We make arc welding equipment and sell it through dealers to small and medium fabricators. Their shops weld frames, brackets and tanks in short runs, and welders are scarce. Our dealers need a six-axis arc welding robot arm, with its floor stand, that they can set up and service themselves.

The torch has to reach into frames without its cable catching on clamps, and the wire must feed steadily in every position. The arm works two shifts among spatter and grinding dust, mostly at welding speed, with fast moves between seams. Our existing cabinet drives it: 200 V three-phase servo drives and 24 V brakes. ISO 10218-1 applies. A power cut must not lose the axis positions. Whatever keeps them, and whatever a crash bends, must be replaceable with the arm in place.

We have machining, turning, gear cutting, sheet metal, welding, painting and assembly. Regional suppliers provide castings, forgings, mouldings, extrusions, heat treatment, electronics and drive components.

| Need | Target or limit |
|---|---|
| Volume | 400 a year |
| Reach, first axis to wrist point (fits our cell drawings) | 1,437 mm |
| Payload, torch included | 4 kg, its centre up to 150 mm below the tool flange and 30 mm off the last axis |
| Speed | first three axes 150°/s, last three 330°/s |
| Travel | first axis 300°; last three 270°, 200° and 360° |
| Repeatability at the wire tip | ±0.2 mm |
| Welding | 350 A at 60% duty, 1.2 mm wire, shielding gas |
| Mass without stand | 200 kg at most, for dealers' cranes |
| Mounting | four M16 on a 320 mm square, as on our positioners |
| Stand | mounting face 200 to 300 mm above the floor; footprint within 550 × 500 mm |
| Gearing life | five years of two shifts |
| Works cost without cabinet | €15,000 at most |

The designer's answer:

**What the stretched arm weighs on its joints**

The worst static case is the arm stretched out level. I split the reach into 160 mm from swivel axis to shoulder, a 580 mm upper arm, and an elbow-to-wrist line of √(660² + 225²) = 697 mm. That adds up to 1,437 mm.

My mass estimates are 18 kg for the upper arm, 23 kg at the elbow, 11 kg for the forearm, and 8 kg for wrist and payload. With the torch pointing straight out, the shoulder sees (18 × 0.29 + 23 × 0.67 + 11 × 1.07 + 8 × 1.51) × 9.81 ≈ 440 N m. About the elbow it is roughly 145 N m. About roll and bend, the payload and an estimated 4 kg wrist give (4 × 0.343 + 4 × 0.13) × 9.81 ≈ 19 N m. The arched forearm's own offset can add some 5 N m about roll. The twist axis carries only 4 × 0.03 × 9.81 = 1.2 N m.

**Where the motors and the cables go**

A parallel linkage could keep the elbow motor down at the shoulder. It would take some load off the upper arm, but the links get in the way when the elbow folds back, and I want it to fold through 180°. I choose a plain serial arm. The upper arm stands on the right of shoulder and elbow, and both motors lie on the left, in line with their reducers.

Hollow reducers at all joints would take the harness straight through. They cost more and force each motor off the axis with an extra gear pair. The €15,000 decides this: I pay for a hollow bore only at swivel and roll, where the leads must follow the axis. At shoulder and elbow the harness makes loops in a 34 mm conduit, clamped at the mouths of the hollow upper arm.

A torch cable hung outside the forearm is cheaper, but it is what catches on clamps. Mine passes through the roll axis, under the forearm's arch, up through the fork and down through the wrist. Pushing wire from a floor feeder through all the loops would be unsteady, so a bought 4.5 kg feeder sits behind the elbow and a motor in the torch pulls. The feeder costs about 4.5 × 0.58 × 9.81 = 26 N m at the shoulder, which is already counted.

**Drives, axis by axis**

| Axis | Motor, total ratio | Lasting / peak torque | Motor speed at full axis speed |
|---|---|---|---|
| Swivel | 750 W, 140 | 268 / 803 N m | 3,960 rpm at 170°/s |
| Shoulder | 1,600 W, 121 | 493 / 1,029 N m | 3,830 rpm at 190°/s |
| Elbow | 750 W, 121 | 231 / 412 N m | 3,830 rpm at 190°/s |
| Roll | 150 W, 75 | 27 / 47 N m | 4,625 rpm at 370°/s |
| Bend | 150 W, 80 | 24 / 51 N m | 5,000 rpm at 375°/s |
| Twist | 150 W, 50 | 5.4 / 18 N m | 5,000 rpm at 600°/s |

The motors may run at 5,000 rpm. The shoulder needs the size 40 cycloidal reducer, because the size 20 used at the elbow lasts at only 231 N m. Swivel and elbow share one motor, and bend and twist share another, which helps cost and the dealers' spares. Every motor has a spring brake. The shoulder's holds 1.5 × 5.09 × 121 = 920 N m against the 440.

The swivel carries no weight moment, only inertia. I estimate 60 kg m² stretched, so 803 N m brings it to speed in about 0.2 s. Its motor stands beside the axis and drives through a 20:86 gear pair. I put this pair ahead of the reducer: its 0.2 mm of play becomes 0.2 / 86 / 32.54 × 1,437 = 0.1 mm at the wrist point. Behind the reducer it would be 3.3 mm. The roll gears follow the same rule.

**A wrist light enough for 4 kg**

Wrist motors at the joint would be bulky where the torch has to enter frames. I put them 346 and 270 mm behind the bend axis and drive forward by toothed belts, one on each side of the forearm. The bend belt turns a strain wave reducer in the left tine. The twist belt turns a shaft through the right-hand pivot, then mitre gears, a small reducer and a 64:64 spur pair to the hollow torch shaft.

A hollow reducer round the cable would save the spur pair. The unit I use on the roll axis weighs 0.75 + 1.0 + 0.45 = 2.2 kg, against 0.34 kg for the small one, so the offset gear wins even with its pinion. Its play does reach the torch directly: 0.08 mm at 40 mm radius is 0.15 mm at the wire tip. I therefore have these gears hobbed last, in steel that is already tempered, so no hardening distorts them.

**Materials and making at 400 a year**

Base and turret are grey iron, since mass below the shoulder adds no weight moment to any joint. Upper arm, elbow housing, forearm and wrist are A356. The upper arm's casting is about 9 kg of its 18. Iron at the same walls would add some 15 kg and 43 N m, and an elbow housing only 5 kg heavier would then pass the shoulder's 493 N m.

All are cored sand castings. The upper arm is a closed box with 7 mm walls, which a die could not release, and pattern costs suit the volume. In the upper arm and the wrist, the bores that must agree are cut in one set-up. Flat covers are laser-cut, and boxes are folded from 2 mm sheet. The swivel and roll gears are 16MnCr5, hobbed and case-hardened.

The shoulder hub takes six M14 screws. At 50 kN each and a friction of 0.15 they hold 6 × 50 × 0.15 × 47 mm = 2.1 kN m, twice the peak. A bare 21 mm head would press on the aluminium with about 320 MPa. A 24 mm hardened washer brings that to 190, which A356 must still be shown to bear.

The stand is six welded S235 plates. When the shoulder jerks the upright arm, it pushes back with about 1.2 kN at 650 mm above the floor, so the tipping moment is 1.03 + 1.2 × 0.65 ≈ 1.8 kN m. Tipping sideways, anchors 394 mm apart then see 1.8 / 0.394 / 2 = 2.3 kN each; toward a corner, one anchor takes 3.1 kN. The four seats for the arm are faced after welding.

**Leads, stops and what a dealer can reach**

Welding current crosses the swivel in two 50 mm² cores. At 0.23 mΩ a metre hot, 350² × 0.6 × 0.00023 = 17 W a metre. The harness has 740 mm free between its clamps there, so 170° of swivel twists it by 230° a metre. Roll gives the wrist's lead 300°. Many robot leads allow only 180°, so better leads or longer free lengths must be settled first.

The swivel stops on a steel pin at ±171.5°. The drive pushes it with 803 / 0.128 = 6.3 kN. On a 23 mm lever its 16 × 15 section sees 225 MPa, so it stays straight in S355, and it bends in a crash before the casting suffers. It comes out from outside, behind a small cover, after one M6 screw. Shoulder and elbow have screwed-in buffers. The encoder battery plugs into the side of the turret's box, and keeps the turn counts through a power cut.

**Order of building**

The swivel reducer goes under the turret, and nine M10 screws from below hold it to the base. Shoulder drive, upper arm and elbow follow. The wrist is built on the bench, put into the fork, and joined to its belts. Leads are drawn down to the base's sockets before the harness is clamped and the boxes on base and turret close. Last, the arm is set on two pins on the stand and bolted down.

**Check against the brief**

- Reach: met, 1,437 mm.
- Payload: met at welding speed on estimated masses; every lasting torque exceeds its static load, closest at the shoulder with 493 N m against 440.
- Speed: met, 170°/s or more on the first three axes and 370°/s or more on the last three.
- Travel: first axis 340°, roll 300° and twist 400° are met by the joints, but the first two only count once leads that bear their twist are settled. Bend is built for 230°, but a stiff torch cable may rise in a tight loop beyond about −110°, which leaves 170° of the 200°. To be tested on the first arm; if it does, the cable's guide or length must change.
- Repeatability: to be tested. Gear play at swivel, roll and twist could add up to 0.3 mm if it all lay the wrong way, and the reducers' own lost motion, still to be added up, comes on top.
- Welding: cores and sockets are sized for 350 A. Steady feeding is to be tested.
- Mass: met on estimate, about 174 kg with torch.
- Mounting and stand: met, 320 mm square, 240 mm high, floor plate 480 × 450 mm.
- Gearing life: to be tested. The shoulder reducer lasts at 572 N m at 5 rpm but only 412 at 15 rpm, just under the stretched load, so fast moves at full reach will set its life. The roll reducer's 22 N m at 2,000 rpm is also just under its worst load of 24. At the brief's speeds, 25 and 2,750 rpm, both bear less still, so their life must be worked out before release and a larger size taken where it falls short.
- Replacement in place: met for stop pin, torch neck, shoulder buffers and battery. The elbow's buffers stand close beside its housing, so changing them with the arm assembled is to be tested.
- ISO 10218-1: hard stops on the first three axes and brakes on all six are provided; to be assessed with the cabinet.
- Spatter and dust: gear rooms have shaft seals. The belts lie open to the fork, and need a shield that isn't in the model yet.
- Works cost: not costed; the parts must be priced against the €15,000. Shared motors, hollow reducers on two axes only, sand castings and folded covers serve it.

design.py (build123d, millimetres) builds the pieces and their assembly, and ends with product, the parts list, where each made piece names the folder of its shop programs. Its other words: bodies: what moves as one, the first standing still; joins: how the copies of a body hold; joints: a tree, each at 0 in the pose drawn; couples: gears, screws, belts and cables; followers: pushed along until they touch; cables: drawn only; order: each copy with the way it comes from, and how far; show: about six seconds of the product at work; stands: false if it is held, hung or bolted down; mounted: what a wall, door or bench holds; yearly: how many are made in a year; spec: the ratings, loads, sizes and flows of such a product; drives: what moves each axis; tools: tool points with their payload. Part 1 of 5:

FILE: design.py
"""Six-axis arc welding robot with a through-arm torch cable, 1437 reach, on a welded pedestal."""
import math
from bisect import bisect
from collections import namedtuple
from functools import cache
from itertools import accumulate

from build123d import *


# ---------------------------------------------------------------- axes
# Each link has its origin on its joint; x is forward, y left, z up, with the upper arm upright and the forearm level.
PEDESTAL_H = 240
SHOULDER_X, SHOULDER_Z = 160, 410
ARM_L = 580
ROLL_X, ROLL_Z = 208, 225  # the forearm's root face, from the elbow
FOREARM_L = 452
TWIST_X, TWIST_Z = 80, -175  # the torch flange, from the bend axis
POSE = {"swivel": 0, "shoulder": -67, "elbow": 77, "roll": 0, "bend": -22, "twist": 0}
TRAVEL = {"swivel": (-170, 170), "shoulder": (-90, 155), "elbow": (-180, 85), "roll": (-150, 150), "bend": (-170, 60), "twist": (-200, 200)}

# ---------------------------------------------------------------- general
DRAFT = 1.5
STOCK = 3  # on machined faces of castings
LEAD_IN = 0.5
EDGE_BREAK = 0.4  # on the open edges of the pedestal's plates and of the castings' machined faces; not drawn
PLAY, WIDE_PLAY = 0.04, 0.12  # a pilot is this much under its bore, up to and over 100 across
GRIP = 0.01  # a pressed bearing's bore in its housing is this much under the ring, and its journal half as much over
FLAT = 0.5  # depth of the flat under a set screw
SLIDE = 0.02  # a keyed hub's bore is this much over its bought shaft
SHEET, BEND_R, SEAM = 2, 2, 0.5
COVER_PLAY, HOOD_PLAY = 0.3, 0.4  # on each side of a folded cover, over machined faces and over another cover; its screws draw the cheeks in
LINK_DOWEL, COVER_DOWEL, WRIST_DOWEL, TORCH_DOWEL = (8, 20), (5, 16), (4, 12), (5, 60)  # diameter, length
DIAMOND_LAND, DIAMOND_PLAY = 0.8, 0.03  # a diamond pin's head bears on two lands, this much under its hole
MARK_D, ZERO_PIN = 3, 4  # an axis is at its zero where two marks meet, or where a pin enters both links
PITCH = {3: 0.5, 4: 0.7, 5: 0.8, 6: 1, 8: 1.25, 10: 1.5, 12: 1.75, 14: 2, 16: 2}
CLEARANCE = {3: 3.4, 4: 4.5, 5: 5.5, 6: 6.6, 8: 9, 10: 11, 14: 15.5, 16: 18}
HEAD = {3: (5.5, 2.5), 4: (7, 3), 5: (8.5, 4), 6: (10, 5), 8: (13, 6), 10: (16, 8), 12: (18, 10), 14: (21, 12), 16: (24, 14)}  # across, key
X, Y, Z = Vector(1, 0, 0), Vector(0, 1, 0), Vector(0, 0, 1)

# ---------------------------------------------------------------- bought drives
Servo = namedtuple("Servo", "side pcd screw pilot flange stator brake cap cap_d shaft shaft_l key socket plug box", defaults=[0])  # socket: its mouth, from the axis
Plug = namedtuple("Plug", "thread ring shell rise")
SHOULDER_PLUG, POWER_PLUG, SMALL_PLUG, PLUG_THREAD_L = Plug(23, 28, 20, 20), Plug(17, 21, 16, 19), Plug(12, 15, 12, 13.5), 6
SHOULDER_SERVO = Servo(120, 145, 8, 110, 12, 80, 36, 36, 88, 22, 40, 6, 50, SHOULDER_PLUG)  # 1600 W
MAIN_SERVO = Servo(86, 100, 6, 80, 8, 78, 34, 28, 72, 16, 35, 5, 53, POWER_PLUG)  # 750 W, swivel and elbow
ROLL_SERVO = Servo(60, 70, 4, 50, 6, 62, 30, 28, 54, 11, 30, 4, 40, SMALL_PLUG, 12)  # 150 W
WRIST_SERVO = Servo(60, 70, 4, 50, 5, 50, 26, 24, 44, 8, 25, 0, 24, SMALL_PLUG)  # 150 W, bend and twist
SERVO_PILOT_L, SERVO_SHOULDER = 3, 4
KEY_L, KEYS = 20, {4: (2.5, 0.2), 5: (3, 0.3), 6: (3.5, 0.3)}  # width: depth in the shaft, chamfer
RATIO = {"swivel": 32.54, "shoulder": 121, "elbow": 121, "roll": 50, "bend": 80, "twist": 50}  # of the reducers
Reducer = namedtuple("Reducer", "flange flange_t pcd count screw body body_l back output reach setback", defaults=[0])  # setback: from its back to a coaxial motor
SWIVEL_REDUCER = Reducer(222, 22, 208, 12, 8, 182, 18, 26, 150, 40)
SHOULDER_REDUCER = Reducer(190, 24, 175, 16, 8, 160, 18, 30, 135, 40, 22)
ELBOW_REDUCER = Reducer(145, 20, 135, 16, 6, 124, 18, 26, 104, 38, 18)
BEND_REDUCER = Reducer(92, 6, 83, 8, 4, 74, 8, 12, 68, 15)
TWIST_REDUCER = Reducer(72, 6, 64, 6, 3, 50, 16, 16, 40, 10)
Seal = namedtuple("Seal", "shaft bore width")
TUBE_SEAL, SHOULDER_SEAL, ELBOW_SEAL, ROLL_SEAL, TWIST_SEAL = Seal(55, 72, 8), Seal(35, 52, 7), Seal(28, 40, 7), Seal(45, 55, 6), Seal(60, 72, 6)
Bearing = namedtuple("Bearing", "bore outside width inner_ring")
CROSS_BEARING, UPRIGHT_BEARING = Bearing(8, 16, 5, 10.6), Bearing(8, 22, 7, 12.9)
PIVOT_BEARING, TWIST_BEARING = Bearing(25, 37, 7, 28.8), Bearing(50, 66, 8, 55.6)
Gear = namedtuple("Gear", "module teeth width backlash", defaults=[0.1])
# The swivel and roll gears run ahead of their reducers, with backlash enough for flanks that are hardened but not ground
SWIVEL_WHEEL, SWIVEL_PINION = Gear(2, 86, 14), Gear(2, 20, 18)
ROLL_WHEEL, ROLL_PINION = Gear(1.25, 72, 14), Gear(1.25, 48, 14)
TWIST_GEAR = Gear(1.25, 64, 10, 0.04)  # after the reducer, so it is cut last, in tempered steel; its backlash is 0.15 at the wire's tip
MITRE_TEETH, MITRE_BACK, MITRE_SHIM = 20, 21, 0.5  # module 1; the shim is chosen to set the mesh
BELT_PITCH, BELT_W = 3, 9
PULLEY_TEETH, BEND_BELT, TWIST_BELT = 24, 260, 211  # teeth
PULLEY_FACE, PULLEY_FLANGE, PULLEY_HUB, PULLEY_HUB_D = 10.3, 1.2, 7.5, 16

# ---------------------------------------------------------------- dogs: a sleeve on an M12 screw, which presses a switch or meets a stop
DOG_D, DOG_L = 22, 18
SWIVEL_DOG_R, SHOULDER_DOG_R, ELBOW_DOG_R, ELBOW_DOG_ANGLE = 128, 108, 85, 16
SWITCH_PIVOT, SWITCH_ROLLER, ROLLER_D, SWITCH_STROKE = (-14, 12), (-42, 25.5), 13, 3
# The swivel's dog meets the stop pin at 171.5 degrees either way. The pin bears the drive's push, and bends in a crash.
# It stands loose in a slot behind the drum's cover, and comes out sideways after one screw
STOP_PIN_W, STOP_PIN_T, STOP_PIN_ENDS, STOP_PIN_PLAY, STOP_SCREW_Z = 16, 15, (58, 128), 0.15, 70
STOP_BOSS, STOP_BOSS_ENDS, STOP_WINDOW = (50, 104), (54, 98), 60  # the boss's width, and its back from the axis

# ---------------------------------------------------------------- leads
Lead = namedtuple("Lead", "d swivel arm", defaults=[None])  # its place in the bundle through the swivel, and in that up the arm
LEADS = {"first welding": Lead(13.5, (7, -10)), "second welding": Lead(13.5, (-6.5, -10.5)), "gas": Lead(6, (15.5, -4)),
         "swivel": Lead(9, (12.5, 3)), "shoulder": Lead(13, (1, 1.5)), "elbow": Lead(9, (-7, 10.5), (-6, -2)), "roll": Lead(7, (1, 11.5), (6.5, -1.5)), "wrist": Lead(10, (-10.5, 0.5), (0.5, 6)),
         "feeder": Lead(8, (8.5, 12), (1, -7)), "torch": Lead(6, (-14, 8), (-7.5, 5.5)), "lamp": Lead(4, (-16.5, -3), (7.5, 6.5)), "earth": Lead(4, (-4.5, 16.5), (10, 3)),
         "shoulder switch": Lead(4, (-0.5, 17), (-5.5, -8.5)), "elbow switch": Lead(4, (4, 16.5), (7.5, -7)),
         "first user": Lead(4, (0, -17)), "second user": Lead(4, (-14, -6)), "battery": Lead(4, (14, 9.5))}
Clip = namedtuple("Clip", "d wall width screw reach")  # a lined P-clip; reach: from its screw to its loop
HARNESS_CLIP, WRIST_CLIP, CLIP_LEGS = Clip(38, 3, 15, 6, 28), Clip(LEADS["wrist"].d, 2.5, 12, 5, 13), 2  # the harness's leads fill three quarters of its clip

# ---------------------------------------------------------------- pedestal and base
FOOT, FOOT_T, ANCHORS = (480, 450), 15, (424, 394)
TOP, TOP_T, TOP_STOCK = 370, 19, 1  # a plate of 20, whose four seats are faced after welding
WEB_T, WEB_Y, CROSS_X = 10, 120, 150  # inner faces of the upright plates
PLATE, PLATE_T, RELIEF, PAD = 375, 25, 11, 58
FLOOR_BOLTS = 320  # 4 M16 on a square
DRUM_D, DRUM_TOP, DRUM_WALL, DRUM_TAPER = 312, 129, 11, 2.5
DRUM_COVER_SPAN, DRUM_COVER_ENDS, DRUM_COVER_T = (66, 138), (35, 127), 1
DRUM_COVER_SHIFT = 2  # from the drum's axis to the cover's
BASE_FLOOR = (74, 92)  # under the screws' heads, under the swivel reducer
DUCT_X, DUCT_W, DUCT_WALL, DUCT_TOP = -190, 170, 23, 100
CONNECTOR_BOX = [(-158, 102), (-204, 102), (-298, 39), (-298, 8)]
CONNECTOR_BOX_W, SOCKET_Y, SOCKET_LEVERS = 180, 60, 56  # the connectors' width over their levers
RATING_PLATE, RATING_PLATE_T, RATING_PLATE_AT, RIVET_D = (60, 44), 1, (-196, 60), 3
POINTER, POINTER_W, POINTER_X = [(15, 0), (-15, 0), (-15, -13, 3), (0, -25, 1), (15, -13, 3)], 24, 170
TUBE_BORE, TUBE_SEAT, TUBE_TOP, TUBE_COLLAR, BUSH_BORE = 50, 56, 200, (62, 4), 47
BASE_CLAMP, TURRET_CLAMP_Z = (-122, 62), 228  # the harness is clamped under the base's ceiling and over the tube
FLOOR_D, LOOP_Z, LOOP_R, RISE_R = 330, 31, 50, 45  # between the clamps it lies in a turn on the base's floor

# ---------------------------------------------------------------- turret
TURRET_Z, TURRET_WALL, DECK = 132, 9, 194
TURRET_ROWS = [  # z, back, front, right, left, fullness
    (122, -164, 184, -163, 163, 2.1), (160, -164, 185, -163, 163, 2.1), (195, -164, 187, -163, 163, 2.1), (210, -156, 191, -148, 161, 2.2),
    (232, -139, 197, -120, 157, 2.5), (255, -119, 204, -93, 151, 2.8), (277, -99, 211, -74, 144, 3.1), (300, -78, 218, -61, 137, 3.4),
    (335, -45, 226, -46, 134, 3.8), (380, -3, 226, -43, 131, 4), (425, 39, 220, -41, 128, 4), (455, 86, 210, -39, 124, 4)]
GEAR_ROOM = (142, 182)
SHOULDER_BOSS_D, SHOULDER_SEAT_Y, SHOULDER_BOSS_END = 204, -48, 140
TAIL_X, TAIL_W, WELL_X, WELL_Z = -232, 114, -198, 146
BAY_X, BAY_W = -8, 130
POST_X, POST_Y, POST_TOP = -17, 88, 392
TURRET_GLAND, USER_PANEL = (95, -138, 226), (28, 150, 262)
TURRET_STOPS = [(158, -96, 240), (-85, -100, 243.5)]  # the arm meets them at 161 and -91 degrees
APRON_R, APRON_SPAN, APRON_Y = 136, (198, 276), 142  # the raised band under the shoulder boss
USER_PANEL_SIZE = (56, 76)
TURRET_BOX = [(-160, 269), (-237, 269), (-237, 180)]
HOOD = [(-10, 285), (-10, 364), (-100, 364), (-175, 312), (-175, 269.5)]
SERVICE_BOX, SERVICE_W, SERVICE_FLANGE = [(-164, 172), (-164, 246), (-234, 246), (-234, 172)], 126, 18
BOARD, BOARD_T, BOARD_HOLES, BOARD_PLUGS, STANDOFF_L = (44, 86), 1.6, (34, 76), 32, 10

# ---------------------------------------------------------------- upper arm
ARM_INNER, ARM_FACE, ARM_CROWN, ARM_WALL = -85, -120, -168, 7
LOWER_HUB_R, UPPER_HUB_R = 100, 73
ARM_BACK_R, ARM_FRONT_R = 810, 545  # the bow of its edges
CROWN_ENDS, CROWN_BACK_R, CROWN_FRONT_R = (42, 36), 830, 640
LOWER_MOUTH = [(-112, -30), (-62, 66), (4, 84), (112, 26), (112, -130), (-112, -130)]
UPPER_MOUTH = [(90, 566), (0, 506), (-52, 520), (-84, 606), (-84, 680), (90, 680)]
HUB_SCREWS = (82, 30)  # between the two rows, along a row
HUB_POCKET_R, HUB_POCKET_DEPTH = 53, 9
HUB_DISH_R, HUB_DISH_DEPTH = 90, 6
BUFFER_R, BUFFER_ANGLE, ELBOW_BUFFER_D = 87.5, 215, 25  # about the elbow
FRONT_BUFFER_R, FRONT_BUFFER_ANGLE, FRONT_BUFFER_D, FRONT_BUFFER_L = 85.5, 275, 22, 28  # between the elbow's switch and its reducer
ARM_HATCH, ARM_HATCH_SIZE = (-64, 300), (92, 112)
CLIP_PADS, CLIP_Y = [(-128, 205), (-108, 440)], -146
CONDUIT_CLAMPS, CONDUIT_REACH, CONDUIT_RISE = [(7, 66, 15), (4, 519, -15)], 28, 24  # x and z of the screw, lean
ARM_PAD = (30, 108)
ARM_EARTH = (-83, -110, 326)  # on a post under the hatch
CONDUIT_D, TORCH_CABLE_D, SLEEVE_D = 34, 17, 40

# ---------------------------------------------------------------- elbow housing
ELBOW_BOSS_D, ELBOW_SEAT_Y, ELBOW_BOSS_END = 154, -50, 66
NECK = [(-100, -50, 6), (10, -50), (64, -36), (118, 88, 48), (151, 90), (151, 156), (58, 156, 6), (7, 81, 8), (-100, 81, 6)]
NECK_RIGHT, NECK_LEFT, NECK_RIB = -48, 40, 60
CASE_BACK, CASE_FRONT, CASE_TOP, CASE_RIGHT, CASE_LEFT = 104, 153, 333, -64, 126
GEAR_COVER_T = 10
GEAR_COVER = [(-62, 161, 12), (124, 161, 16), (124, 295, 16), (46, 295, 8), (46, 331, 10), (-62, 331, 10)]  # y, z
BARREL_D, BARREL_BORE, BARREL_FRONT = 146, 130, 207
ROLL_WALL = (146, 158)
ROLL_FLANGE, ROLL_PCD, ROLL_BODY, ROLL_BODY_PCD, ROLL_PILOTS, ROLL_BORE = 126, 115, 100, 86, (72, 96), 41
ROLL_INPUT_D, ROLL_INPUT_X, ROLL_INPUT_PCD, ROLL_SPIGOT = 60, 126, 53, 44
GUARD_TUBE, GUARD_FLANGE, GUARD_PCD, GUARD_PILOT_L = (39, 35), (72, 5), 64, 1.5
CHIN, CHIN_TILT, CHIN_HATCH = (194, 123), 30, (50, 72)
ELBOW_GLAND = (146, 112)
LEAD_GLAND, LAMP = (52, 98), (124, 312)
LAMP_H = 13  # the upper arm and its hatch pass over the lamp with the elbow folded right back
FEEDER_SEAT, FEEDER_FOOT, FEEDER_SIDES, WIRE_Y, WIRE_Z = 78, 6, (-50, 0), -8, 213
FEEDER = [(-44, 228), (-5, 228), (47, 188), (47, 146), (4, 83), (-69, 83), (-109, 117), (-109, 144), (-78, 202)]
FEEDER_BOX, FEEDER_HUB = (-192, -88, 146, 221), (52, -43, 145)
JUNCTION_COVER = [(-103, 72), (-142, 72), (-142, -55), (-82, -55)]

# ---------------------------------------------------------------- forearm
ARCH = [(95, 68), (268, 59), (FOREARM_L, 0)]  # its centre line
ARCH_H, ARCH_HALF, ARCH_RIM, FORK_HALF, RECESS_Y = 124, 66, 7, 45, 50
ROOT_D, ROOT_FLANGE, ROOT_FLANGE_L = 115, 131, 20
COVER_RIM, COVER_H, COVER_WALL = 5, 23, 4
COVER_SCREWS = {52.5: (0.1, 0.53, 0.93), -52.5: (0.1, 0.5, 0.92)}  # off the centre line: places along it
ROOF_END, GUIDE_Z, GUIDE_BORE, GUIDE_BAR = 322, 66, 45, 14
WRIST_CLIP_AT, WRIST_CLIP_PAD = (100, 21), 3  # on the tunnel's left wall
BEND_SEAT_Y, MOTOR_PAD_Y, PULLEY_Y, SCREW_BOSS_D = 54, 57, 63, 13
MOTOR_PLATE, MOTOR_PLATE_T, MOTOR_PLATE_SCREWS = (96, 64), 5, (82, 21)  # the screws stand clear of the belts
BEND_BELT_TILT, TWIST_BELT_TILT = 12.5, 16
BEND_ZERO = (64, 10)  # the pin's hole in the lug, from the bend axis; it meets the wrist's at -90 degrees

# ---------------------------------------------------------------- wrist and torch
WRIST_HUB_D, WRIST_RIGHT, WRIST_LEFT = 76, -36, 41
WRIST_NECK, WRIST_NECK_HALF = 46, 40  # hub and neck stay 4 or more from the fork's raw faces
WRIST_BACK, WRIST_HALF, WRIST_TOP, WRIST_BOTTOM, WRIST_BOSS_TOP = -47, 49, -127, -164, -107
WRIST_COVER_T, WRIST_POCKET_D, WRIST_CEILING = 8, 85, -141
WRIST_FRONT, WRIST_FRONT_R, GUSSET_Y = TWIST_X + 50, 32, (28, 36)
SLEEVE_OD, SLEEVE_BORE, SLEEVE_FLANGE, SLEEVE_PCD, SLEEVE_SEAT = 25, 18, (44, 3), 35, -116  # the upright bearing's sleeve
CARTRIDGE_D, CARTRIDGE_FLANGE, CARTRIDGE_PCD, CARTRIDGE_END = 26, (46, 5), 37, -56
TWIST_BORE, SPACER_L, RETAINER_T, LOCK_NUT = 36, 10, 3, (58, 7)
PRELOAD, NIP = 0.02, 0.3  # the inner spacer is this much the shorter, and the outer rings stand this far out for their retainer
TORCH_PCD, HOLDER_D, HOLDER_L = 48, 72, 48
NECK_BEND_Z, NECK_BEND, NECK_TIP_L = -342, 32, 135
NECK_SPIGOT, NECK_FLAT, NOTCH = (16, 18), 6.5, 1.5  # the set screws stand in notches


# ================================================================ places
def spot(x, y, z, normal=Z):
    """A place on a face, with its z along the face's normal."""
    along = Y if abs(normal.X) > 0.99 else X - normal * normal.X
    return Plane((x, y, z), along, normal).location


def ring(place, pcd, count, start=0):
    return [place * Rot(0, 0, start + 360 * k / count) * Pos(pcd / 2, 0) for k in range(count)]


def corners(place, length, width):
    return [place * Pos(i * length / 2, j * width / 2) for i, j in ((-1, -1), (1, -1), (1, 1), (-1, 1))]


def raised(places, height):
    return [place * Pos(0, 0, height) for place in places]


def flipped(places, depth=0):
    """The same places seen from the other side, that far down."""
    return [place * Pos(0, 0, -depth) * Rot(180, 0, 0) for place in places]


def aimed(place, target):
    """The same place, with its x toward another."""
    step = target.position - place.position
    return place * Rot(0, 0, math.degrees(math.atan2(step.Y, step.X)))


def polar(radius, degrees):
    return radius * math.cos(math.radians(degrees)), radius * math.sin(math.radians(degrees))


def side_point(place):
    return place.position.X, place.position.Z


def pitch_r(gear):
    return gear.module * gear.teeth / 2


# ================================================================ sketches and bodies
def contour(points):
    """A face through corners (x, y) or (x, y, radius)."""
    ends = []
    for k, point in enumerate(points):
        here, radius = Vector(*point[:2]), point[2] if len(point) > 2 else 0
        back, on = ((Vector(*points[(k + i) % len(points)][:2]) - here).normalized() for i in (-1, 1))
        half = math.radians(back.get_angle(on)) / 2
        run = radius / math.tan(half)
        crown = here + (back + on).normalized() * radius * (1 / math.sin(half) - 1) if radius else None
        ends.append((here + back * run, crown, here + on * run))
    edges = []
    for (start, crown, end), following in zip(ends, ends[1:] + ends[:1]):
        if crown is not None:
            edges.append(Edge.make_three_point_arc(start, crown, end))
        if (following[0] - end).length > 1e-6:
            edges.append(Edge.make_line(end, following[0]))
    return upward(edges)


def upward(edges):
    face = Face(Wire(edges))
    return face if face.normal_at().Z > 0 else Face(Wire([edge.reversed() for edge in reversed(edges)]))


def oblong(x0, x1, y0, y1, radius=0):
    return contour([(x0, y0, radius), (x1, y0, radius), (x1, y1, radius), (x0, y1, radius)])


def panel(size, radius=0, x=0, y=0):
    return oblong(x - size[0] / 2, x + size[0] / 2, y - size[1] / 2, y + size[1] / 2, radius)


def disc(d, x=0, y=0):
    return Face(Wire.make_circle(d / 2, Plane((x, y, 0))))


def slab(outline, z0, z1):
    return Solid.extrude(Pos(0, 0, z0) * outline, (0, 0, z1 - z0))


def across(outline, y0, y1):
    """A side outline (x, z), straight from y0 to y1."""
    return Plane.XZ * slab(outline, -y1, -y0)


def rod(d, z0, z1):
    return slab(disc(d), z0, z1)


def tapered(outline, z0, z1, edge=0, draft=DRAFT):
    """The outline at z0, narrowing toward z1, where its edge is rounded."""
    solid = slab(outline, 0, abs(z1 - z0))
    solid = solid.draft(solid.faces().sort_by(Axis.Z)[1:-1], Plane.XY, draft)
    if edge:
        solid = solid.fillet(edge, solid.faces().sort_by(Axis.Z)[-1].edges())
    return Pos(0, 0, z0) * (solid if z1 > z0 else solid.mirror(Plane.XY))


def drafted(outline, y0, y1, edge=0, parting=0, draft=DRAFT):
    """A side outline (x, z) that is full size on the parting plane and narrows toward y0 and y1."""
    halves = [Plane.XZ * tapered(outline, -parting, -y, edge, draft) for y in (y0, y1) if y != parting]
    return halves[0].fuse(halves[1]) if len(halves) > 1 else halves[0]


def turned(profile):
    """A profile of (radius, z) or (radius, z, corner radius) about z."""
    return Solid.revolve(Plane.XZ * contour(profile), 360, Axis.Z)


def stepped(outside, inside=(), lead=LEAD_IN):
    """The profile of a turned piece from its steps (diameter, from, to), with a lead-in on every outside corner."""
    path = [(d / 2, z) for d, *span in outside for z in span]
    path += [(d / 2, z) for d, *span in reversed(inside) for z in reversed(span)] or [(0, path[-1][1]), (0, path[0][1])]
    profile = []
    for k, (r, z) in enumerate(path):
        here = Vector(r, z)
        back, on = ((Vector(*path[(k + i) % len(path)]) - here) for i in (-1, 1))
        if r and lead and on.cross(back).Z > 0 and min(back.length, on.length) > 2.2 * lead:
            profile += [tuple(round(v, 4) for v in tuple(here + way.normalized() * lead)[:2]) for way in (back, on)]
        else:
            profile.append((r, z))
    return profile


def section(z, x0, x1, y0, y1, fullness, slope):
    """A level section of the turret, widest on the parting plane y = 0."""
    middle, half, edges = (x0 + x1) / 2, (x1 - x0) / 2, []
    for side in (y1, y0):
        lean, turns = slope * abs(side), [k * math.pi / 400 for k in range(401)]
        rise = [abs(math.sin(t)) ** (2 / fullness) if 0 < k < 400 else 0 for k, t in enumerate(turns)]
        fine = [Vector(middle + (half - lean * r) * math.copysign(abs(math.cos(t)) ** (2 / fullness), math.cos(t)), side * r, z) for t, r in zip(turns, rise)]
        run = [0, *accumulate((b - a).length for a, b in zip(fine, fine[1:]))]
        marks = [(bisect(run, s := run[-1] * k / 12) - 1, s) for k in range(1, 12)]
        points = [fine[0], *(fine[i] + (fine[i + 1] - fine[i]) * ((s - run[i]) / (run[i + 1] - run[i])) for i, s in marks), fine[-1]]
        ways = [Vector(-lean, way * side, 0).normalized() * (run[-1] / 12) for way in (1, -1)]
        edges.append(Edge.make_spline(points, ways, parameters=list(range(13)), scale=False))
    return Wire(edges)


def evenly(rows, count=24):
    """Rows at even steps, on curves that pass through the given ones without overshooting."""
    steps = [math.hypot(b[0] - a[0], max(abs(v - u) for u, v in zip(a[1:5], b[1:5]))) for a, b in zip(rows, rows[1:])]
    rates = [[(v - u) / h for u, v in zip(a, b)] for a, b, h in zip(rows, rows[1:], steps)]
    slopes = [rates[0], *([2 * p * q / (p + q) if p * q > 0 else 0 for p, q in zip(a, b)] for a, b in zip(rates, rates[1:])), rates[-1]]
    out = []
    for i in range(count):
        s, k = i * sum(steps) / (count - 1), 0
        while k < len(steps) - 1 and s > steps[k]:
            s, k = s - steps[k], k + 1
        t, h = s / steps[k], steps[k]
        out.append([(1 + 2 * t) * (1 - t) ** 2 * a + t * (1 - t) ** 2 * h * p + t * t * (3 - 2 * t) * b + t * t * (t - 1) * h * q
                    for a, b, p, q in zip(rows[k], rows[k + 1], slopes[k], slopes[k + 1])])
    return out


def lofted(rows, wall=0):
    """A smooth body through level rows; with a wall, the room inside it."""
    near = [(rows[max(k - 1, 0)], rows[min(k + 1, len(rows) - 1)]) for k in range(len(rows))]
    rows = [(row[0], *(row[i] + wall * math.hypot(1, (b[i] - a[i]) / (b[0] - a[0])) * (1 if i % 2 else -1) for i in range(1, 5)), row[5]) for row, (a, b) in zip(rows, near)]
    return Solid.make_loft([section(*row, 1.5 * math.tan(math.radians(DRAFT))) for row in evenly(rows)])


def tooth_gap(gear):
    """The gap between the first tooth, which lies on x, and the second; involute of 20 degrees."""
    pitch, pressure = pitch_r(gear), math.radians(20)
    base, tip, root = pitch * math.cos(pressure), pitch + 1.2 * gear.module, pitch - 1.25 * gear.module

    def flank(radius, side):
        roll = math.acos(min(base / radius, 1))
        half = (math.pi * gear.module / 2 + gear.backlash) / (2 * pitch) - math.tan(pressure) + pressure + math.tan(roll) - roll
        return Vector(*polar(radius, 180 / gear.teeth + side * math.degrees(half)))

    foot = max(base, root)
    rising, falling = ([flank(r, side) for r in (foot, (foot + tip) / 2, tip)] for side in (-1, 1))
    floor = [falling[0], *([flank(root, 1), flank(root, -1)] if foot > root else []), rising[0]]
    return upward([Edge.make_three_point_arc(*rising), Edge.make_line(rising[2], falling[2]), Edge.make_three_point_arc(*falling[::-1]), *map(Edge.make_line, floor, floor[1:])])


# ================================================================ machined features
Cut = namedtuple("Cut", "kind places size depth above more")


def faced(places, size, stock=2 * STOCK, band=None):
    """A flat, round or of an outline; band is how far in from its edge there is metal."""
    return Cut("face", places, size, 0, stock, band)


def bored(places, d, depth, cored=0, above=0):
    """A seat of H7 with a lead-in."""
    return Cut("bore", places, d, depth, above, cored)


def milled(places, d, depth, cored=0, above=0):
    """A round recess that fits nothing."""
    return Cut("recess", places, d, depth, above, cored)


def drilled(places, d, depth, above=0):
    return Cut("drill", places, d, depth, above, None)


def sunk(places, d, depth, above=0):
    """A counterbore or spot face."""
    return Cut("sink", places, d, depth, above, None)


def reamed(places, d, depth):
    return Cut("ream", places, d, depth, 0, None)


def dowelled(places, dowel, spare=0):
    """Holes for half a dowel."""
    return reamed(places, dowel[0], dowel[1] / 2 + spare)


def marked(places):
    return drilled(places, MARK_D, 1.5, above=0.5)


def tapped(places, d, depth, pitch=None, above=0):
    return Cut("tap", places, d, depth, above, pitch or PITCH[d])


def cut_shape(cut):
    if cut.kind == "face":
        return slab(cut.size if isinstance(cut.size, Face) else disc(cut.size), 0, cut.above)
    r, top, floor = cut.size / 2, cut.above + 0.01, -cut.depth
    wall = [(r, top), (r, floor), (0, floor)]
    if cut.kind == "bore":
        wall[:1] = [(r + LEAD_IN, top), (r + LEAD_IN, 0), (r, -LEAD_IN)]
    if cut.kind == "tap":
        wall[2:] = [(r - cut.more / 2, floor), (r - cut.more / 2, floor - 2 * cut.more), (0, floor - 2 * cut.more)]
    return turned([(0, top), *wall])


def machine(cuts):
    """Takes a table of machined features out of the part that is being built: flats, then bores, then holes."""
    for kinds in (("face",), ("bore", "recess", "sink"), ("drill", "ream", "tap")):
        shapes = [place * shape for cut in cuts.values() if cut.kind in kinds for shape in [cut_shape(cut)] for place in cut.places]
        if shapes:
            add(shapes, mode=Mode.SUBTRACT)


# ================================================================ folded sheet
Cover = namedtuple("Cover", "profile base width cheek sides", defaults=[(1, -1)])
Leaf = namedtuple("Leaf", "outline place parent hinge angle")
OUTER_R = BEND_R + SHEET


def leaves(cover):
    """The flat leaves of a cover: a strip along the profile (x, z), whose base segment carries a cheek on each of its sides.
    A leaf lies with its outside on z = 0 of its place; hinge is where its bend starts on its parent, y across the bend."""
    points = [Vector(x, 0, z) for x, z in cover.profile]
    ways = [(b - a).normalized() for a, b in zip(points, points[1:])]
    angles = [0, *(a.get_angle(b) for a, b in zip(ways, ways[1:])), 0]
    backs = [OUTER_R * math.tan(math.radians(angle / 2)) for angle in angles]
    lengths = [(b - a).length - backs[k] - backs[k + 1] for k, (a, b) in enumerate(zip(points, points[1:]))]
    way, length, narrow, wide = ways[cover.base], lengths[cover.base], cover.width / 2 - OUTER_R, cover.width / 2 - SHEET - SEAM
    found = [Leaf(oblong(-narrow, narrow, 0, length), Plane(points[cover.base] + way * backs[cover.base], -Y, way.cross(Y)).location, None, None, 0)]

    def hang(outline_at, parent, hinge, angle):
        out, up = polar(OUTER_R, angle - 90)
        place = found[parent].place * hinge * Pos(0, out, OUTER_R + up) * Rot(angle, 0, 0)
        found.append(Leaf(outline_at(place), place, parent, hinge, angle))

    for step, hinge in ((1, Pos(0, length)), (-1, Rot(0, 0, 180))):
        parent, k = 0, cover.base + step
        while 0 <= k < len(ways):
            half = [(wide, 0)] if parent else [(narrow, 0), (narrow, 1), (wide, 1)]
            half.append((wide, lengths[k]))
            hang(lambda place: contour(half + [(-u, v) for u, v in reversed(half)]), parent, hinge, angles[k + (step < 0)])
            parent, hinge, k = len(found) - 1, Pos(0, lengths[k]), k + step

    def cheek(place):
        flat = [(place.inverse() * Pos(x, 0, z)).position for x, z, *_ in cover.cheek]
        whole = contour([(p.X, p.Y, *corner[2:]) for p, corner in zip(flat, cover.cheek)])
        return (whole - oblong(-500, 500, -50, 1) + oblong(-length / 2, length / 2, 0, 2)).face()

    for side in cover.sides:
        hang(cheek, 0, Pos(side * narrow, length / 2) * Rot(0, 0, -90 * side), 90)
    return found


def fold(cover):
    """Adds a cover's leaves and bends to the part that is being built."""
    found = leaves(cover)
    for leaf in found:
        if leaf.parent is not None:
            root = leaf.outline.edges().sort_by(Axis.Y)[0].length
            cut_edge = Plane.XZ * oblong(-root / 2, root / 2, 0, SHEET)
            add(found[leaf.parent].place * leaf.hinge * Solid.revolve(cut_edge, leaf.angle, Axis((0, 0, OUTER_R), X)))
        add(leaf.place * slab(leaf.outline, 0, SHEET))


# ================================================================ pedestal
ANCHOR_PLACES = corners(spot(0, 0, FOOT_T), *ANCHORS)
FIXTURE_PITCH, FIXTURE_D = 160, 8
FOOT_CUTS = {"anchor holes": drilled(ANCHOR_PLACES, CLEARANCE[16], FOOT_T),
             "fixture holes": drilled(corners(spot(0, 0, FOOT_T), FIXTURE_PITCH, FIXTURE_PITCH), FIXTURE_D, FOOT_T)}
BASE_DOWELS = [spot(side * (FLOOR_BOLTS / 2 - 20), side * FLOOR_BOLTS / 2, 0) for side in (1, -1)]
TOP_CUTS = {"robot's seats": faced(corners(spot(0, 0, TOP_T), PLATE - PAD, PLATE - PAD), panel((PAD + 14, PAD + 14), 11), TOP_STOCK + 0.2),
            "robot bolts": tapped(corners(spot(0, 0, TOP_T), FLOOR_BOLTS, FLOOR_BOLTS), 16, TOP_T + 4), "dowels": dowelled(raised(BASE_DOWELS, TOP_T), LINK_DOWEL),
            "vent": drilled([spot(0, 0, TOP_T + TOP_STOCK)], 180, TOP_T + TOP_STOCK),
            "fixture holes": drilled(corners(spot(0, 0, TOP_T + TOP_STOCK), FIXTURE_PITCH, FIXTURE_PITCH), FIXTURE_D, TOP_T + TOP_STOCK)}
WEB_H, WEB_FOOT, WEB_TOP, WEB_TOE = PEDESTAL_H - FOOT_T - TOP_T, FOOT[0] / 2 - 6, TOP / 2 - 6, 8
FOOT_OUTLINE, TOP_OUTLINE, END_OUTLINE = panel(FOOT, 8), panel((TOP, TOP), 10), oblong(-WEB_Y, WEB_Y, 0, WEB_H)
SIDE_OUTLINE = contour([(-WEB_FOOT, 0), (WEB_FOOT, 0), (WEB_FOOT, WEB_TOE), (WEB_TOP, WEB_H), (-WEB_TOP, WEB_H), (-WEB_FOOT, WEB_TOE)])


def plate(outline, thickness, cuts=None):
    with BuildPart() as part:
        extrude(outline, amount=thickness, dir=Z)
        machine(cuts or {})
    return part.part


def make_pedestal_foot():
    return plate(FOOT_OUTLINE, FOOT_T, FOOT_CUTS)


def make_pedestal_top():
    return plate(TOP_OUTLINE, TOP_T + TOP_STOCK, TOP_CUTS)


def make_pedestal_side():
    return plate(SIDE_OUTLINE, WEB_T)


def make_pedestal_end():
    return plate(END_OUTLINE, WEB_T)


# ================================================================ base
SWIVEL_SEAT = spot(0, 0, TURRET_Z, -Z)
SWIVEL_PCD = 122
SWIVEL_CARRIER, SWIVEL_DOWEL = ring(spot(0, 0, BASE_FLOOR[0], -Z), SWIVEL_PCD, 9), spot(*polar(SWIVEL_PCD / 2, 20), BASE_FLOOR[1])
STOP_PIN_PLACE = spot(0, SWIVEL_DOG_R - STOP_PIN_T / 2, STOP_SCREW_Z, Y) * Rot(0, 0, 180)  # on the slot's back, with y up
FLOOR_PLACES = corners(spot(0, 0, PLATE_T), FLOOR_BOLTS, FLOOR_BOLTS)
DUCT_SCREWS = corners(spot(-171, 0, DUCT_TOP), 12, DUCT_W - DUCT_WALL - 1)
DUCT_LEAN = Vector(*polar(1, 180 - DRAFT)).rotate(Axis.X, 90)
EARTH_PLACE = spot(DUCT_X + 4 + 66 * math.tan(math.radians(DRAFT)), 30, 86, DUCT_LEAN)  # on the duct's mouth
CLAMP_PLACE = spot(BASE_CLAMP[0], HARNESS_CLIP.reach, BASE_CLAMP[1], -Z) * Rot(0, 0, 90)
BASE_FLOOR_SCREWS = ring(spot(0, 0, RELIEF, -Z), FLOOR_D - 16, 4, 45) + [spot(DUCT_X + 16, side * (DUCT_W - DUCT_WALL) / 2, RELIEF, -Z) for side in (1, -1)]
DRUM_SLOPE = DRUM_TAPER / (DRUM_TOP - PLATE_T - 5)


def drum_r(z):
    return DRUM_D / 2 - DRUM_SLOPE * (z - PLATE_T - 5)


def on_drum(angle, z):
    return spot(*polar(drum_r(z), angle), z, Vector(*polar(1, angle)))


def stop_pin_outline(play=0):
    half, (foot, top) = STOP_PIN_W / 2 + play, (z - STOP_SCREW_Z for z in STOP_PIN_ENDS)
    return oblong(-half, half, foot - play, top, 6)


# The cover is rolled a little tighter than the drum, and leans with the drum's draft, so that it lies on its two upright edges.
DRUM_COVER_Z, DRUM_COVER_H, DRUM_COVER_HALF = sum(DRUM_COVER_ENDS) / 2, DRUM_COVER_ENDS[1] - DRUM_COVER_ENDS[0], (DRUM_COVER_SPAN[1] - DRUM_COVER_SPAN[0]) / 2
DRUM_COVER_LEAN = DRUM_SLOPE / polar(1, DRUM_COVER_HALF)[0]  # radians
DRUM_COVER_R = math.sqrt(drum_r(DRUM_COVER_Z) ** 2 - polar(DRUM_COVER_SHIFT, DRUM_COVER_HALF)[1] ** 2) - polar(DRUM_COVER_SHIFT, DRUM_COVER_HALF)[0]
DRUM_COVER_PLACE = (Rot(0, 0, sum(DRUM_COVER_SPAN) / 2) * Pos(DRUM_COVER_SHIFT, 0, DRUM_COVER_Z) * Rot(0, -math.degrees(DRUM_COVER_LEAN), 0)
                    * Pos(0, 0, -DRUM_COVER_R * DRUM_COVER_LEAN))
DRUM_COVER_SCREWS = [spot(*polar(DRUM_COVER_R + DRUM_COVER_T, angle), z, Vector(*polar(1, angle)))
                     for angle in (3 - DRUM_COVER_HALF, DRUM_COVER_HALF - 3) for z in (8 - DRUM_COVER_H / 2, DRUM_COVER_H / 2 - 13)]
BASE_CUTS = {
    "feet": faced(corners(spot(0, 0, 0, -Z), PLATE - PAD, PLATE - PAD), panel((PAD + 34, PAD + 34), 12)),
    "seat of the carrier screws": faced([spot(0, 0, BASE_FLOOR[0], -Z)], 164, band=62),
    "cable tube": bored([spot(0, 0, BASE_FLOOR[0], -Z)], TUBE_SEAT, 19, cored=TUBE_SEAT - 9),
    "carrier screws": drilled(SWIVEL_CARRIER, CLEARANCE[10], 19),
    "reducer pad": faced([spot(0, 0, BASE_FLOOR[1] + 3)], 184, band=72),
    "reducer pilot": bored([spot(0, 0, BASE_FLOOR[1] + 3)], SWIVEL_REDUCER.output, 3, cored=TUBE_SEAT - 9),
    "duct top": faced([spot(-179, 0, DUCT_TOP)], panel((44, DUCT_W + 40), 11)),
    "box screws": tapped(DUCT_SCREWS, 5, 10),
    "earth and clamp screws": tapped([EARTH_PLACE, CLAMP_PLACE], 6, 14), "floor screws": tapped(BASE_FLOOR_SCREWS, 5, 10),
    "fixture holes": drilled(corners(spot(0, 0, PLATE_T + 2), 120, 348), 8, PLATE_T + 2 - RELIEF),
    "dowels": dowelled(flipped(BASE_DOWELS), LINK_DOWEL, 1), "reducer dowel": dowelled([SWIVEL_DOWEL], LINK_DOWEL),
    "stop pin's slot": faced([STOP_PIN_PLACE], stop_pin_outline(STOP_PIN_PLAY), DRUM_D / 2 - STOP_PIN_PLACE.position.Y + 1), "stop screw": tapped([STOP_PIN_PLACE], 6, 12),
    "cover screws": tapped([DRUM_COVER_PLACE * p for p in raised(DRUM_COVER_SCREWS, -DRUM_COVER_T)], 4, DRUM_WALL + 2), "zero mark": marked([on_drum(0, 102)]),
    "washer seats": sunk(FLOOR_PLACES, 32, 0, above=3),
    "floor bolts": drilled(FLOOR_PLACES, CLEARANCE[16], PLATE_T)}


def stop_boss_outline():
    return oblong(-STOP_BOSS[0] / 2, STOP_BOSS[0] / 2, STOP_BOSS[1], DRUM_D / 2 - 6, 8)


@cache
def base_body():
    outer, inner, floor = DRUM_D / 2, DRUM_D / 2 - DRUM_WALL, BASE_FLOOR
    with BuildPart() as base:
        add(tapered(panel((PLATE + 1, PLATE + 1), 14), RELIEF, PLATE_T + 1.6, edge=3))
        for x, y in ((1, 1), (1, -1), (-1, 1), (-1, -1)):  # corner feet
            add(tapered(panel((PAD + 1, PAD + 1), 14, x * (PLATE - PAD) / 2, y * (PLATE - PAD) / 2), RELIEF, -STOCK, draft=3))
        add(turned([(0, 20), (outer + 6, 20), (outer + 6, PLATE_T + 1), (outer, PLATE_T + 5, 4), (outer - DRUM_TAPER, DRUM_TOP, 2), (0, DRUM_TOP)]))
        add(tapered(oblong(DUCT_X + 4, -100, -DUCT_W / 2, DUCT_W / 2, 5), 20, DUCT_TOP + STOCK))
        add(turned([(0, floor[1] + 3 + STOCK), (86, floor[1] + 3 + STOCK, 2), (89, 88, 4), (inner - 3, 88, 6), (inner - 1.5, DRUM_TOP + 1), (0, DRUM_TOP + 1)]), mode=Mode.SUBTRACT)
        add(tapered(stop_boss_outline(), 87, STOP_BOSS_ENDS[1], edge=2))
        add(tapered(panel((STOP_WINDOW, 44), 4, 0, outer), DRUM_TOP + 1, STOP_BOSS_ENDS[1] + 1, edge=3), mode=Mode.SUBTRACT)  # a bent pin comes out through this window
    return base.part


@cache
def base_room():
    """The cable room and its way to the connector box, with their core prints."""
    inner, floor = DRUM_D / 2 - DRUM_WALL, BASE_FLOOR[0] - STOCK
    with BuildPart() as room:
        add(turned([(0, -20), (inner + 1, -20), (inner + 2, RELIEF), (inner, 76, 8), (80, 76, 3), (77, floor, 2), (0, floor)]))
        add(tapered(oblong(DUCT_X - 20, -110, DUCT_WALL - DUCT_W / 2, DUCT_W / 2 - DUCT_WALL, 8), RELIEF, 72, edge=6))
        add(tapered(disc(TUBE_SEAT - 9), 60, 115))
        add([tapered(stop_boss_outline(), 80, STOP_BOSS_ENDS[0], edge=3), tapered(disc(24, *tuple(CLAMP_PLACE.position)[:2]), 80, BASE_CLAMP[1], edge=2)], mode=Mode.SUBTRACT)
    return room.part


def make_base():
    with BuildPart() as base:
        add(base_body())
        add(base_room(), mode=Mode.SUBTRACT)
        machine(BASE_CUTS)
    return base.part


STOP_PIN_CUTS = {"screw": drilled([Pos(0, 0, STOP_PIN_T)], CLEARANCE[6], STOP_PIN_T)}
DRUM_COVER_CUTS = {"screws": drilled(DRUM_COVER_SCREWS, CLEARANCE[4], DRUM_COVER_T + 0.1)}
BASE_FLOOR_CUTS = {"screws": drilled([Pos(place.position.X, place.position.Y, SHEET) for place in BASE_FLOOR_SCREWS], CLEARANCE[5], SHEET)}


def make_stop_pin():
    return plate(stop_pin_outline(), STOP_PIN_T, STOP_PIN_CUTS)


def make_drum_cover():
    with BuildPart() as cover:
        with BuildSketch(Plane.XZ.rotated((0, 0, -DRUM_COVER_HALF))):
            add(panel((DRUM_COVER_T, DRUM_COVER_H), 0, DRUM_COVER_R + DRUM_COVER_T / 2))
        revolve(axis=Axis.Z, revolution_arc=2 * DRUM_COVER_HALF)
        machine(DRUM_COVER_CUTS)
    return cover.part


def base_floor_outline():
    with BuildSketch() as floor:
        Circle(FLOOR_D / 2)
        add(oblong(DUCT_X + 1, 0, -DUCT_W / 2, DUCT_W / 2))
        fillet(floor.vertices().filter_by_position(Axis.X, DUCT_X, 0), 6)
    return floor.face()


def make_base_floor():
    return plate(base_floor_outline(), SHEET, BASE_FLOOR_CUTS)


def on_slope(profile, k, share, y=0):
    """A place on the outside of a cover, on segment k of its profile."""
    start, end = (Vector(x, y, z) for x, z in profile[k:k + 2])
    return spot(*(start + (end - start) * share), Y.cross(end - start).normalized())


CONNECTOR_COVER = Cover(CONNECTOR_BOX, 0, CONNECTOR_BOX_W, [*CONNECTOR_BOX[:1], (*CONNECTOR_BOX[1], OUTER_R), (*CONNECTOR_BOX[2], OUTER_R), CONNECTOR_BOX[3], (-192, 8), (-192, 28, 2), (-158, 28)])
SOCKET_PLACES = [on_slope(CONNECTOR_BOX, 1, 0.48, y) for y in (SOCKET_Y, -SOCKET_Y)]  # power and signals
WELD_SOCKET_PLACE, GAS_INLET_PLACE = (on_slope(CONNECTOR_BOX, 1, share) for share in (0.62, 0.22))
SOCKET_HOLES, SOCKET_WINDOW, CLINCH_HOLE = (83, 32), (65, 35), 5.4  # heavy-duty connectors of size 10B; self-clinching nuts M4
SOCKET_SCREWS = [screw for place in SOCKET_PLACES for screw in corners(place, *SOCKET_HOLES)]
RATING_PLATE_PLACE = spot(RATING_PLATE_AT[0], CONNECTOR_BOX_W / 2, RATING_PLATE_AT[1], Y)
RIVETS = corners(Location(), RATING_PLATE[0] - 10, RATING_PLATE[1] - 10)
CONNECTOR_BOX_CUTS = {"screws": drilled(raised(DUCT_SCREWS, SHEET), CLEARANCE[5], SHEET),
                      "harness sockets": faced(raised(SOCKET_PLACES, -SHEET - 0.1), panel(SOCKET_WINDOW, 2), SHEET + 0.2),
                      "socket nuts": drilled(SOCKET_SCREWS, CLINCH_HOLE, SHEET), "rivets": drilled([RATING_PLATE_PLACE * p for p in RIVETS], RIVET_D + 0.1, SHEET),
                      "welding socket": drilled([WELD_SOCKET_PLACE], 24.4, SHEET), "gas nipple": drilled([GAS_INLET_PLACE], 12.4, SHEET)}

CONNECTOR_FLOOR_OUTLINE = oblong(CONNECTOR_BOX[3][0] + SHEET, DUCT_X, SHEET - CONNECTOR_BOX_W / 2, CONNECTOR_BOX_W / 2 - SHEET)
RATING_PLATE_OUTLINE, RATING_PLATE_CUTS = panel(RATING_PLATE, 2), {"rivets": drilled(raised(RIVETS, RATING_PLATE_T), RIVET_D + 0.1, RATING_PLATE_T)}


def sheet_cover(cover, cuts):
    with BuildPart() as part:
        fold(cover)
        machine(cuts)
    return part.part


def make_connector_box():
    return sheet_cover(CONNECTOR_COVER, CONNECTOR_BOX_CUTS)


def make_connector_floor():
    return plate(CONNECTOR_FLOOR_OUTLINE, SHEET)


def make_rating_plate():
    return plate(RATING_PLATE_OUTLINE, RATING_PLATE_T, RATING_PLATE_CUTS)


# ================================================================ turret
def servo_screws(place, servo):
    return ring(place, servo.pcd, 4, 45)


def case_screws(place, reducer):
    return ring(place, reducer.pcd, reducer.count, 180 / reducer.count)


def servo_seat(seat, reducer):
    """The face for the motor behind a coaxial reducer's seat."""
    return flipped([seat], reducer.back + reducer.setback)[0]


def coaxial_drive_cuts(seat, reducer, seal, servo, boss_d, room_d):
    """Seats for a reducer on one side of a wall and its motor on the other."""
    wall, motor = seat * Pos(0, 0, -reducer.back - 2), servo_seat(seat, reducer)
    return {"reducer face": faced([seat], boss_d + 4, 18, band=(boss_d - reducer.body) / 2 + 8),
            "reducer pilot": bored([seat], reducer.body, reducer.back + 2, cored=-2 * STOCK),
            "seal seat": bored([wall], seal.bore, seal.width),
            "input gear's way": milled([wall * Pos(0, 0, -seal.width)], seal.shaft + 4, reducer.setback - seal.width),
            "reducer screws": tapped(case_screws(seat, reducer), reducer.screw, 2 * reducer.screw + 3),
            "motor face": faced([motor], room_d),
            "motor pilot": bored([motor], servo.pilot, SERVO_PILOT_L + 1),
            "motor screws": tapped(servo_screws(motor, servo), servo.screw, 2 * servo.screw - 2.5)}


SHOULDER_SEAT = spot(SHOULDER_X, SHOULDER_SEAT_Y, SHOULDER_Z, -Y)
SWIVEL_SERVO_SEAT = spot(-pitch_r(SWIVEL_WHEEL) - pitch_r(SWIVEL_PINION), 0, DECK)
TUBE_SEAL_SEAT = spot(0, 0, GEAR_ROOM[1], -Z)
GLAND_THREAD, GLAND_BORE = (36, 1.5), 30
TURRET_GLAND_PLACE, USER_PANEL_PLACE, TURRET_STOP_PLACES = spot(*TURRET_GLAND, -Y), spot(*USER_PANEL, Y), [spot(*point, -Y) for point in TURRET_STOPS]
FITTING_PLACE = TURRET_GLAND_PLACE * Rot(0, 0, -50)
USER_PANEL_SCREWS = corners(USER_PANEL_PLACE, USER_PANEL_SIZE[0] - 11, USER_PANEL_SIZE[1] - 11)
TAIL_FACES = [spot(TAIL_X + 29, side * TAIL_W / 2, 168, Y * side) for side in (1, -1)]
TAIL_SCREWS = [spot(x, side * TAIL_W / 2, 187, Y * side) for side in (1, -1) for x in (-218, -182)]
STANDOFF_PLACES = corners(spot(WELL_X, 0, WELL_Z), *BOARD_HOLES)
EYE_PLACE = spot(POST_X, POST_Y, POST_TOP)
SWIVEL_NIPPLE, SWIVEL_VENT = spot(30, 165, 165, Y), spot(30, -162, 165, -Y)
SHOULDER_FILL = spot(SHOULDER_X + SHOULDER_BOSS_D / 2, SHOULDER_SEAT_Y + 25, SHOULDER_Z, X)  # into the room behind the reducer's case
SWIVEL_DOG, SHOULDER_DOG = spot(0, -SWIVEL_DOG_R, TURRET_Z, -Z), SHOULDER_SEAT * Pos(0, SHOULDER_DOG_R)
POINTER_PLACE, POINTER_SCREWS = Pos(POINTER_X, 0, TURRET_Z) * Rot(0, 0, -90), [spot(x, 2, 0, -Z) for x in (-8, 8)]
POST_CLAMP_PLACE = spot(HARNESS_CLIP.d / 2 + HARNESS_CLIP.wall, HARNESS_CLIP.reach, TURRET_CLAMP_Z, -X) * Rot(0, 0, 180)
APRON_SCREWS = [spot(SHOULDER_X + x, APRON_Y, SHOULDER_Z + z, Y) for x, z in (polar(APRON_R - 12, angle) for angle in (APRON_SPAN[0] + 6, APRON_SPAN[1] - 6))]
TURRET_CUTS = {
    "underside": faced([SWIVEL_SEAT * Pos(10, 0)], 360, 8, band=106),
    "swivel reducer pilot": bored([SWIVEL_SEAT], SWIVEL_REDUCER.body, 28, cored=SWIVEL_REDUCER.body - 2 * STOCK),
    "swivel reducer screws": tapped(case_screws(SWIVEL_SEAT, SWIVEL_REDUCER), 8, 17),
    "tube seal": bored([TUBE_SEAL_SEAT], TUBE_SEAL.bore, TUBE_SEAL.width),
    "tube's way": milled([TUBE_SEAL_SEAT * Pos(0, 0, -TUBE_SEAL.width)], TUBE_SEAL.shaft + 6, 8),
    "swivel motor face": faced([SWIVEL_SERVO_SEAT], panel((92, 92), 11), 7),
    "swivel motor pilot": bored([SWIVEL_SERVO_SEAT], MAIN_SERVO.pilot, 13),
    "pinion's room": milled([SWIVEL_SERVO_SEAT * Pos(0, 0, -34)], 50, 10),
    "swivel motor screws": tapped(servo_screws(SWIVEL_SERVO_SEAT, MAIN_SERVO), 6, 14),
    "post top": sunk([EYE_PLACE], 36, 0, above=6), "lifting eye": tapped([EYE_PLACE], 10, 21),
    "dog face": faced([SHOULDER_DOG], 44), "dogs": tapped([SWIVEL_DOG, SHOULDER_DOG], 12, 21),
    "swivel vent": tapped([SWIVEL_VENT], 6, 13, above=2), "shoulder grease way": drilled([SHOULDER_FILL], 4, 25), "shoulder grease plug": tapped([SHOULDER_FILL], 6, 9),
    **{f"shoulder {name}": cut for name, cut in coaxial_drive_cuts(SHOULDER_SEAT, SHOULDER_REDUCER, SHOULDER_SEAL, SHOULDER_SERVO, SHOULDER_BOSS_D, 172).items()},
    "gland face": faced([TURRET_GLAND_PLACE], 60, 16), "gland": tapped([TURRET_GLAND_PLACE], GLAND_THREAD[0], 16, GLAND_THREAD[1]),
    "buffer faces": faced(TURRET_STOP_PLACES, 38, 12), "buffers": tapped(TURRET_STOP_PLACES, 12, 21),
    "pointer screws": tapped([POINTER_PLACE * p for p in POINTER_SCREWS], 3, 6), "apron screws": tapped(APRON_SCREWS, 5, 8),
    "clamp screw": tapped([POST_CLAMP_PLACE], 6, 14),
    "panel face": faced([USER_PANEL_PLACE], panel([v + 10 for v in USER_PANEL_SIZE], 11), 12), "panel screws": tapped(USER_PANEL_SCREWS, 4, 8),
    "grease nipple seat": sunk([SWIVEL_NIPPLE], 14, 4), "grease way": drilled([SWIVEL_NIPPLE], 4, 20), "grease nipple": tapped(raised([SWIVEL_NIPPLE], -4), 6, 7),
    "ear holes": drilled([spot(108, side * 159, TURRET_Z + 17) for side in (1, -1)], 8, 14),
    "tail's sides": faced(TAIL_FACES, panel((94, 96), 11), STOCK + 1), "box screws": tapped(TAIL_SCREWS, 4, 10), "board standoffs": tapped(STANDOFF_PLACES, 3, 7)}


@cache
def shoulder_boss():
    return drafted(disc(SHOULDER_BOSS_D, SHOULDER_X, SHOULDER_Z), SHOULDER_SEAT_Y - STOCK, SHOULDER_BOSS_END, edge=3)


@cache
def turret_pads():
    """Pads that thicken the shell for the gland, the buffers and the user panel."""
    (gx, gy, gz), (px, py, pz) = TURRET_GLAND, USER_PANEL
    return [drafted(disc(58, gx, gz), gy - STOCK, -92, parting=-92), *(drafted(disc(31, x, z), y - STOCK, -52, parting=-52) for x, y, z in TURRET_STOPS),
            drafted(panel([v + 6 for v in USER_PANEL_SIZE], 8, px, pz), 126, py + STOCK, parting=126)]


def apron_outline():
    with BuildSketch() as apron:
        Circle(APRON_R)
        Polygon((0, 0), *[polar(2 * APRON_R, angle) for angle in APRON_SPAN], align=None, mode=Mode.INTERSECT)
        fillet(apron.vertices(), 8)
    return Pos(SHOULDER_X, SHOULDER_Z) * apron.face()


@cache
def turret_body():
    with BuildPart() as turret:
        add(lofted(TURRET_ROWS))
        add(drafted(oblong(-260, 300, TURRET_Z - 5.5, 520), -200, 200, draft=1.1), mode=Mode.INTERSECT)
        add(shoulder_boss())
        add(drafted(contour([(143, 500), (177, 500), (173, 531, 6), (147, 531, 6)]), SHOULDER_SEAT_Y - STOCK, 0, edge=2))  # lug for the dog
        add(drafted(oblong(TAIL_X, -135, TURRET_Z + 2, DECK + 8, 5), -TAIL_W / 2 - STOCK, TAIL_W / 2 + STOCK, edge=2))
        for side in (1, -1):  # lifting ears
            add(drafted(oblong(48, 128, TURRET_Z + 3, TURRET_Z + 17, 5), 95 * side, 172 * side, edge=2.5, parting=95 * side))
        add(Pos(POST_X, POST_Y) * turned([(0, 290), (21, 290), (16, POST_TOP + 8), (0, POST_TOP + 8)]) & drafted(oblong(-60, 30, 280, POST_TOP + 6), 0, 120))
        add(turret_pads())
        add(drafted(apron_outline(), 100, APRON_Y, edge=1.5, parting=100))
    return turret.part


@cache
def turret_gear_room():
    """The swivel gears' grease room, with its core print."""
    with BuildPart() as room:
        add(lofted(TURRET_ROWS, TURRET_WALL) & slab(disc(500), *GEAR_ROOM))
        add(turned([(0, 130), (118, 130), (115, 156, 3), (0, 156)]), mode=Mode.SUBTRACT)
        add(Pos(0, 2 - SWIVEL_DOG_R) * turned([(0, 130), (17, 130), (15, 163, 4), (0, 163)]), mode=Mode.SUBTRACT)
        add(rod(SWIVEL_REDUCER.body - 2 * STOCK, 80, 165) & drafted(oblong(-120, 120, 90, 180), -100, 100))
    return room.part


@cache
def turret_room():
    """The shell's inside, the bay for the swivel motor, the board's well and the shoulder motor's room, with their core prints."""
    (gx, gy, gz), (px, py, pz) = TURRET_GLAND, USER_PANEL
    with BuildPart() as room:
        add(lofted(TURRET_ROWS, TURRET_WALL) & across(contour([(-200, DECK + 2), (260, DECK + 2), (260, 304), (120, 304), (75, 398), (-200, 398)]), -200, 200))
        add([shoulder_boss(), *turret_pads(), across(disc(46, *TURRET_STOPS[1][::2]), -130, -86)], mode=Mode.SUBTRACT)
        add(drafted(oblong(TAIL_X - 25, BAY_X + 2, DECK + 2.5, 400, 4), -BAY_W / 2, BAY_W / 2))
        add(slab(panel((20, 20), 3, POST_CLAMP_PLACE.position.X + 10, HARNESS_CLIP.reach + 2), DECK, TURRET_CLAMP_Z + 10), mode=Mode.SUBTRACT)  # post for the harness clamp
        add(slab(panel((52, TAIL_W - 16), 6, WELL_X), WELL_Z, DECK + 10))
        add(drafted(disc(184, SHOULDER_X, SHOULDER_Z), 0, SHOULDER_BOSS_END + 35) - across(disc(200, SHOULDER_X, SHOULDER_Z), -1, servo_seat(SHOULDER_SEAT, SHOULDER_REDUCER).position.Y + STOCK))
        add(across(panel((70, 40), 12, 62, 368), 36, 100))  # way for the shoulder motor's leads
        add(drafted(disc(GLAND_BORE + 2, gx, gz), gy - 30, -80, parting=-80, draft=1.2))
        add(drafted(panel((34, 66), 8, px, pz), 115, py + 30, parting=115))
    return room.part


@cache
def shoulder_reducer_room():
    depth = SHOULDER_REDUCER.back + 2 - STOCK
    return drafted(disc(SHOULDER_REDUCER.body - 2 * STOCK, SHOULDER_X, SHOULDER_Z), SHOULDER_SEAT_Y - 5, SHOULDER_SEAT_Y + depth, parting=SHOULDER_SEAT_Y - 5)


def make_turret():
    with BuildPart() as turret:
        add(turret_body())
        for room in (turret_gear_room(), turret_room(), shoulder_reducer_room()):
            add(room, mode=Mode.SUBTRACT)
        machine(TURRET_CUTS)
    return turret.part


TURRET_BOX_W, BOX_SEAT = TAIL_W + 2 * (COVER_PLAY + SHEET), COVER_PLAY + SHEET
TURRET_COVER = Cover(TURRET_BOX, 0, TURRET_BOX_W, [(-12, 269), (*TURRET_BOX[1], OUTER_R), TURRET_BOX[2], (-158, 180, 3), (-158, DECK + 7, 2), (-12, DECK + 7)])
HOOD_COVER = Cover(HOOD, 1, TURRET_BOX_W + 2 * (HOOD_PLAY + SHEET), [(-10, 247), *((*p, OUTER_R) for p in HOOD[1:4]), (-175, 247, 3)])
